**Background**
Toolmakers sinter hard-metal rods from pressed or extruded green blanks. In the furnace the blanks lose their wax, shrink by about a fifth and go soft, so each rod takes the line of whatever it lies on. Our customers need a stacking furnace tray that holds many rods apart and straight through the whole cycle.

**Goals**
- Take green blanks of 5 to 12.5 mm diameter, up to 520 mm long, with at least 15 of the largest on a tray and at least 1 mm between them.
- Support each rod on a line straight within 0.03 mm over 300 mm, measured on the free, empty tray.
- Let wax vapour escape from under and around the rods.
- Carry 125 N of rods per tray, in stacks of at least eight.
- Sag no more than 0.15 mm under that load when resting on spacers.

**Constraints**
- The hearth is flat, 290 by 540 mm. Trays may not overhang it, hot or cold.
- Trays are separated by the customer's spacer bars, 6.3 mm thick and 85 mm long, standing on edge. Their height is chosen for the rod size.
- Up to 1,550 °C in vacuum of 0.1 mbar, hydrogen, wax and cobalt vapour, and argon at 60 bar. Air is let in only below 400 °C.
- Nothing in the tray may give off oil or water in vacuum. The customer applies a release coat.
- Empty mass at most 3.5 kg, as trays are lifted by hand and reheated every cycle.
- No carrier or flange standard applies.
- 2,000 a year, in lots to order. Selling price about 250 euros.
- We are a furnace-furniture shop with turning, sawing, grinding, milling, routing, bonding and sheet-metal work. We buy from suppliers of refractory metals, technical ceramics, carbon and graphite, insulation and coatings.

# The design

## What the rods ask of the tray

The largest blank, 12.5 by 520 mm, sinters to about 10.2 by 426 mm at 18% shrinkage. At 14.5 g/cm³ that is 0.51 kg a rod. Seventeen of them, the number settled below, weigh 8.7 kg, or 85 N. The brief asks for 125 N; I size for 140 N and for a stack of ten.

There are three load cases:

- A tray on its spacers, bending between them under its own rods.
- The lowest tray, with nine loaded trays pressing on its spacer seats.
- A soft rod at peak heat, which copies any error in its support.

The third governs accuracy. The first governs thickness.

## A seat that fits a shrinking rod

The seat must hold a 5 mm blank as well as a 12.5 mm one, and go on holding both as they shrink. I compare shapes with a 13.5 mm mouth in a 15 mm plate.

| Seat | For | Against |
| --- | --- | --- |
| Half-round | Wide contact with one diameter | A smaller or shrunken rod can roll sideways |
| 60° V | Holds best sideways | With a 1.5 mm root radius, only 4.8 mm of plate remains below |
| 120° V | Shallow | A side push of 0.58 of the rod's weight lifts it up the flank, friction aside |
| **90° V** | Centres every size; the side push must equal the weight | Two narrow contact lines |

The 90° V wins. Its flanks would meet 6.75 mm down; the 1.5 mm root radius brings the real depth to 6.13 mm. The radius is there against cracks starting along the groove. A 5 mm blank still rests on the flanks and clears the root by 0.41 mm (2.5 × 0.414 − 0.62). That channel, with both groove ends open, lets the wax vapour out.

## Seventeen rods on a 290 mm hearth

A 14 mm pitch puts 1.5 mm between the largest blanks, half a millimetre more than asked, for blanks that are slightly bowed. Seventeen grooves and two 21.25 mm margins make a tray 280 mm wide. With the same margins, an eighteenth groove would make it 294 mm, too wide for the hearth.

The length is 525 mm, so a 520 mm blank stops 2.5 mm short of each end. At 1,550 °C the tray grows by about 3.5 mm (525 × 1,530 × 4.4 × 10⁻⁶) and stays within 540 mm.

The ribs have a 0.5 mm land on top. Their ends would chip there, so they get a 2.5 mm bevel at 45°, which brings the end face down to where the rib is 5.5 mm wide. The margins stay square.

## A material for 1,550 °C at this price

| Material | Verdict |
| --- | --- |
| Folded molybdenum sheet, 2 mm | About 4.0 kg with these grooves (394 cm³ × 10.2), over the limit; folds are hard to hold straight within 0.03 mm |
| Alumina | About 7 kg in this shape (1.79 litres × 3.9) |
| Carbon-fibre composite | Light and tough, but dearer, and its cut layers fray at narrow crests |
| **Fine-grain isostatic graphite** | 3.1 kg (1.79 litres × 1.73); withstands the heat where there is no air, and machines to a clean edge |

The price aim rules out the composite. Graphite is brittle, but the working stresses are low. It must not be hot in air, and the 400 °C limit keeps it below the 450 °C or so at which it starts to oxidise. It is sold bare, ready for the release coat.

## Thick enough not to sag, light enough to lift

The spacers stand 263.5 mm apart across the tray. The weakest section is the root of the middle groove, where 8.87 mm remains.

- **Stress:** 140 N of rods and 30 N of tray give 70 × 72.5 + 15 × 61.75 = 6,000 N·mm at mid-span. Over a section modulus of 525 × 8.87² / 6 = 6,880 mm³ this is 0.9 MPa. If only the length above the bars works, it is 1.8 MPa, before any notch effect. The graphite bears about 45 MPa in bending.
- **Sag:** taking the root thickness right across, which is on the safe side, 5 × 170 × 263.5³ / (384 × 11,000 × 30,500) = 0.12 mm. With the rods' load kept to the grooved width it is 0.13 mm.

At 12 mm thick the same sum gives about 0.4 mm. At 18 mm the tray would weigh 3.9 kg. I settle on 15 mm.

## Standing the next tray on loose bars

Bars standing loose on the margins could be knocked out of place while the next tray is lowered. One long slot in each margin is quick to cut, but lets bars of successive trays stand out of line, so that the stack's weight bends the margins. Separate blind slots put every bar above the one below, as long as the trays are set down in line.

Four bars would leave 352 mm unsupported along the rods, the direction in which a bow spoils them. A middle pair cuts this to 134 mm, so there are six slots.

Each slot is 6.5 mm wide, 87.5 mm long and 3 mm deep. That gives a bar 0.2 mm of play in width, and the slot is 2.5 mm longer than the bar. The 0.8 mm corner radii stay clear of a centred bar's square corners. The outer wall is 5 mm thick. The four corner slots run out through the ends, which avoids a thin wall there.

Nine trays above weigh 9 × (140 + 30) = 1,530 N, or some 250 N a bar. Even if two diagonal bars took it all, each floor would bear 765 / (6.3 × 85) = 1.4 MPa, against about 90 MPa in compression.

The underside is plain. Locating slots there would have to match those on top, and would break up the face that the tray is held and measured by.

## Cutting it straight, and dry

| Piece | Count | Material | Process |
| --- | --- | --- | --- |
| Boat plate | 1 | Fine-grain isostatic graphite | Sawn slab, milled flat and square, then grooved on a router |

Graphite can't be cast or moulded to this accuracy, so it is machined from bought block. Coolant would soak in and come out in vacuum; every cut is dry, with dust extraction.

1. Saw slabs with about 1.5 mm of stock a face.
2. Mill the top with the slab shimmed on three pads. Vacuum holding would pull the saw's bow flat, and it would spring back afterwards.
3. Turn it over onto the flat top, hold it by vacuum, and mill the underside and outline.
4. Turn it again and cut grooves, bevels and slots in one set-up, all from above.

This asks for open grooves of one section, a root radius that a stock ball cutter makes, and bevels at 45° so that the 90° groove cutter also cuts them. The outline gets a 0.3 mm edge break above and below.

There is nothing to assemble and no bought part in the tray. The user coats it, sets it on the hearth, lays in the rods, stands six bars of equal height in the slots and lowers the next tray. The largest blank stands 8.3 mm above the ribs, so with 2 mm of headroom its bars must be at least 13.4 mm high.

## Check against the brief

| Target | Verdict |
| --- | --- |
| 15 of the largest blanks, 1 mm apart | Met: 17, 1.5 mm apart |
| Blanks of 5 to 12.5 mm, up to 520 mm long | Met: all rest on both flanks, without overhang |
| Straight within 0.03 mm over 300 mm | To be tested: the limit set is 0.02 mm, on the free plate |
| Wax vapour escapes | Met: channel under each rod, open ends |
| 125 N a tray | Met: sized for 140 N, 1.8 MPa before notch effect |
| Stack of eight | Met with trays in line on bars of equal height: sized for ten, 1.4 MPa on the worst slot floor |
| Sag of 0.15 mm | Met: 0.13 mm at 140 N, on bars of equal height |
| Hearth of 290 by 540 mm | Met: 280 by 525 mm cold, about 282 by 529 mm hot |
| Customer's spacer bars | Met for nominal bars in a bare tray: 0.2 mm of play in width; the bars' tolerance and the release coat take from it, so the customer must state the tolerance, and the coat's thickness too unless the slots are kept uncoated; if they use up the play, the slots must be widened |
| 1,550 °C, the gases, air below 400 °C | Heat and air limit met by the choice of graphite; wear in hot hydrogen and cobalt vapour to be tested |
| No oil or water given off | Met for oil and coolant, by dry cutting; graphite takes up damp from the air, so the user must dry the tray after storage and after coating it |
| 3.5 kg | Met: 3.1 kg |
| 250 euros, 2,000 a year in lots | Not costed; served by plain graphite, stock cutters and a single piece, but block price, machine time and scrap must be worked out for such lots before release |

The weak spots stay open, and the customer has yet to be heard on them:

- Only friction holds the rods lengthwise, so a tray must be carried level. If the customer can't ensure that, the grooves need end stops that still let the vapour out.
- Only weight and friction keep a tray on its bars, and the corner bars can slide out endways. Unless knocks and tilting can be ruled out, the corner slots must move inward and get closed ends, and the trays need a stop against sliding.
- The bars must match in height, or some carry nothing and the stack twists the trays below. How closely is to be worked out, and the customer asked whether the bars keep to it.
- The narrow crests chip if knocked, and a cracked plate is scrap. Loading trials must show whether the 0.5 mm land is enough; if not, it must be widened.
- Groove straightness under load is still to be measured. The underside's limit of 0.05 mm is also checked unclamped.

design.py (build123d, millimetres) builds the pieces and their assembly, and ends with product, the parts list, where each made piece names the folder of its shop programs. Its other words: bodies: what moves as one, the first standing still; order: each copy with the way it comes from, and how far; carries: the load of its use; yearly: how many are made in a year; spec: the ratings, loads, sizes and flows of such a product.

FILE: design.py
"""V-groove graphite boat plate: a stacking tray on which hard-metal rods are sintered."""
from math import radians, tan

from build123d import *


WIDTH = 280
LENGTH = 525
THICKNESS = 15  # over a plain flat underside
EDGE_BREAK = 0.3  # round the outline, above and below

# Limits on the unclamped plate, because a hot rod takes the line of its groove
FLATNESS = 0.05  # of the underside
STRAIGHTNESS = 0.02  # of each groove over the gauge length
GAUGE_LENGTH = 300

# Seats for green rod blanks
GROOVES = 17
PITCH = 14
GROOVE_ANGLE = 90
CREST = 0.5  # land on top of each rib
ROOT_R = 1.5  # against cracks along the groove
RIB_BEVEL = 2.5  # at 45 degrees, so that the rib ends don't chip

# Seats for the user's spacer bars, which carry the next tray
SLOTS_A_SIDE = 3
SLOT_LENGTH = LENGTH / 6
SLOT_WIDTH = 6.5
SLOT_DEPTH = 3
SLOT_WALL = 5
SLOT_CORNER_R = 0.8  # square corners keep a cutter's radius

MOUTH = PITCH - CREST
VEE_DEPTH = MOUTH / 2 / tan(radians(GROOVE_ANGLE / 2))  # to where the flanks would meet
RIB_SPAN = (GROOVES - 1) * PITCH  # from the first root to the last
SLOT_X = WIDTH / 2 - SLOT_WALL - SLOT_WIDTH / 2
SLOT_PITCH = (LENGTH - SLOT_LENGTH) / (SLOTS_A_SIDE - 1)


def make_boat_plate():
    with BuildPart() as plate:
        with BuildSketch():
            Rectangle(WIDTH, LENGTH)
        extrude(amount=THICKNESS)
        chamfer(plate.edges().filter_by(Plane.XY), EDGE_BREAK)

        # V grooves with round roots, open at both ends to let the wax vapour out
        with BuildSketch(Plane.XZ) as vees:
            with Locations((0, THICKNESS)), GridLocations(PITCH, 0, GROOVES, 1):
                Polygon((-MOUTH / 2, 0), (0, -VEE_DEPTH), (MOUTH / 2, 0), align=None)
            fillet(vees.vertices().group_by(Axis.Y)[0], ROOT_R)
        extrude(amount=LENGTH / 2, both=True, mode=Mode.SUBTRACT)

        # Bevels on both ends of the ribs; the margins stay square
        with BuildSketch(Plane.YZ):
            with Locations((LENGTH / 2, THICKNESS)):
                Polygon((0, 0), (-RIB_BEVEL, 0), (0, -RIB_BEVEL), align=None)
            mirror(about=Plane.YZ)
        extrude(amount=RIB_SPAN / 2, both=True, mode=Mode.SUBTRACT)

        # Blind spacer slots; those at the corners run out through the ends
        with BuildSketch(Plane.XY.offset(THICKNESS)) as slots:
            with GridLocations(2 * SLOT_X, SLOT_PITCH, 2, SLOTS_A_SIDE):
                Rectangle(SLOT_WIDTH, SLOT_LENGTH)
            closed_ends = slots.vertices().group_by(Axis.Y)[1:-1]
            fillet([corner for end in closed_ends for corner in end], SLOT_CORNER_R)
        extrude(amount=-SLOT_DEPTH, mode=Mode.SUBTRACT)
    return plate.part


if __name__ == "__main__":
    assembly = Compound(children=[
        Location((0, 0, 0)) * make_boat_plate(),  # Boat plate-1
    ])

PLATE = "Boat plate-1"
SLOT_FLOORS = [[x, y, THICKNESS - SLOT_DEPTH] for x in (-SLOT_X, SLOT_X) for y in (-SLOT_PITCH, 0, SLOT_PITCH)]
product = {
    "name": "V-groove graphite boat plate",
    "yearly": 2000,
    # Sold bare, for the user's release coat; the grade is fine-grain isostatic graphite
    "pieces": {"Boat plate": {"folder": "boat_plate", "material": "graphite", "finish": "dark grey graphite"}},
    "bodies": {"plate": [PLATE]},
    "order": [{"put": [PLATE]}],
    # Rated load; the largest blank in every groove makes 85 N, and shrinks by 18% to a rod of 10.2 x 426
    "carries": [{"on": [PLATE], "newtons": 140}],
    "spec": {
        "size": [WIDTH, LENGTH, THICKNESS],
        "grams": 3100,
        "flatness": FLATNESS,
        "groove_straightness": {"within": STRAIGHTNESS, "over": GAUGE_LENGTH},
        "mates": [
            [PLATE, "furnace hearth", [0, 0, 0], [0, 0, -1]],
            [PLATE, "rod vee", [0, 0, THICKNESS], [0, 0, 1]],
            *[[PLATE, "spacer bar seat", at, [0, 0, 1]] for at in SLOT_FLOORS],
        ],
        "vacuum": [PLATE],  # lies inside the vacuum and is no wall of it
        "mbar": 0.1,
        "wetted": [PLATE],
        "meets": ["H2", "Ar", "wax vapour", "cobalt vapour"],
        "bar": 60,  # argon on all sides, with no difference across the plate
        "range_c": [20, 1550],  # in vacuum or process gas; 450 at most in air
        # Nine trays at their rated load above this one, shared among the spacers
        "loads": [{"on": PLATE, "newtons": 250, "way": [0, 0, -1], "at": at} for at in SLOT_FLOORS],
    },
}
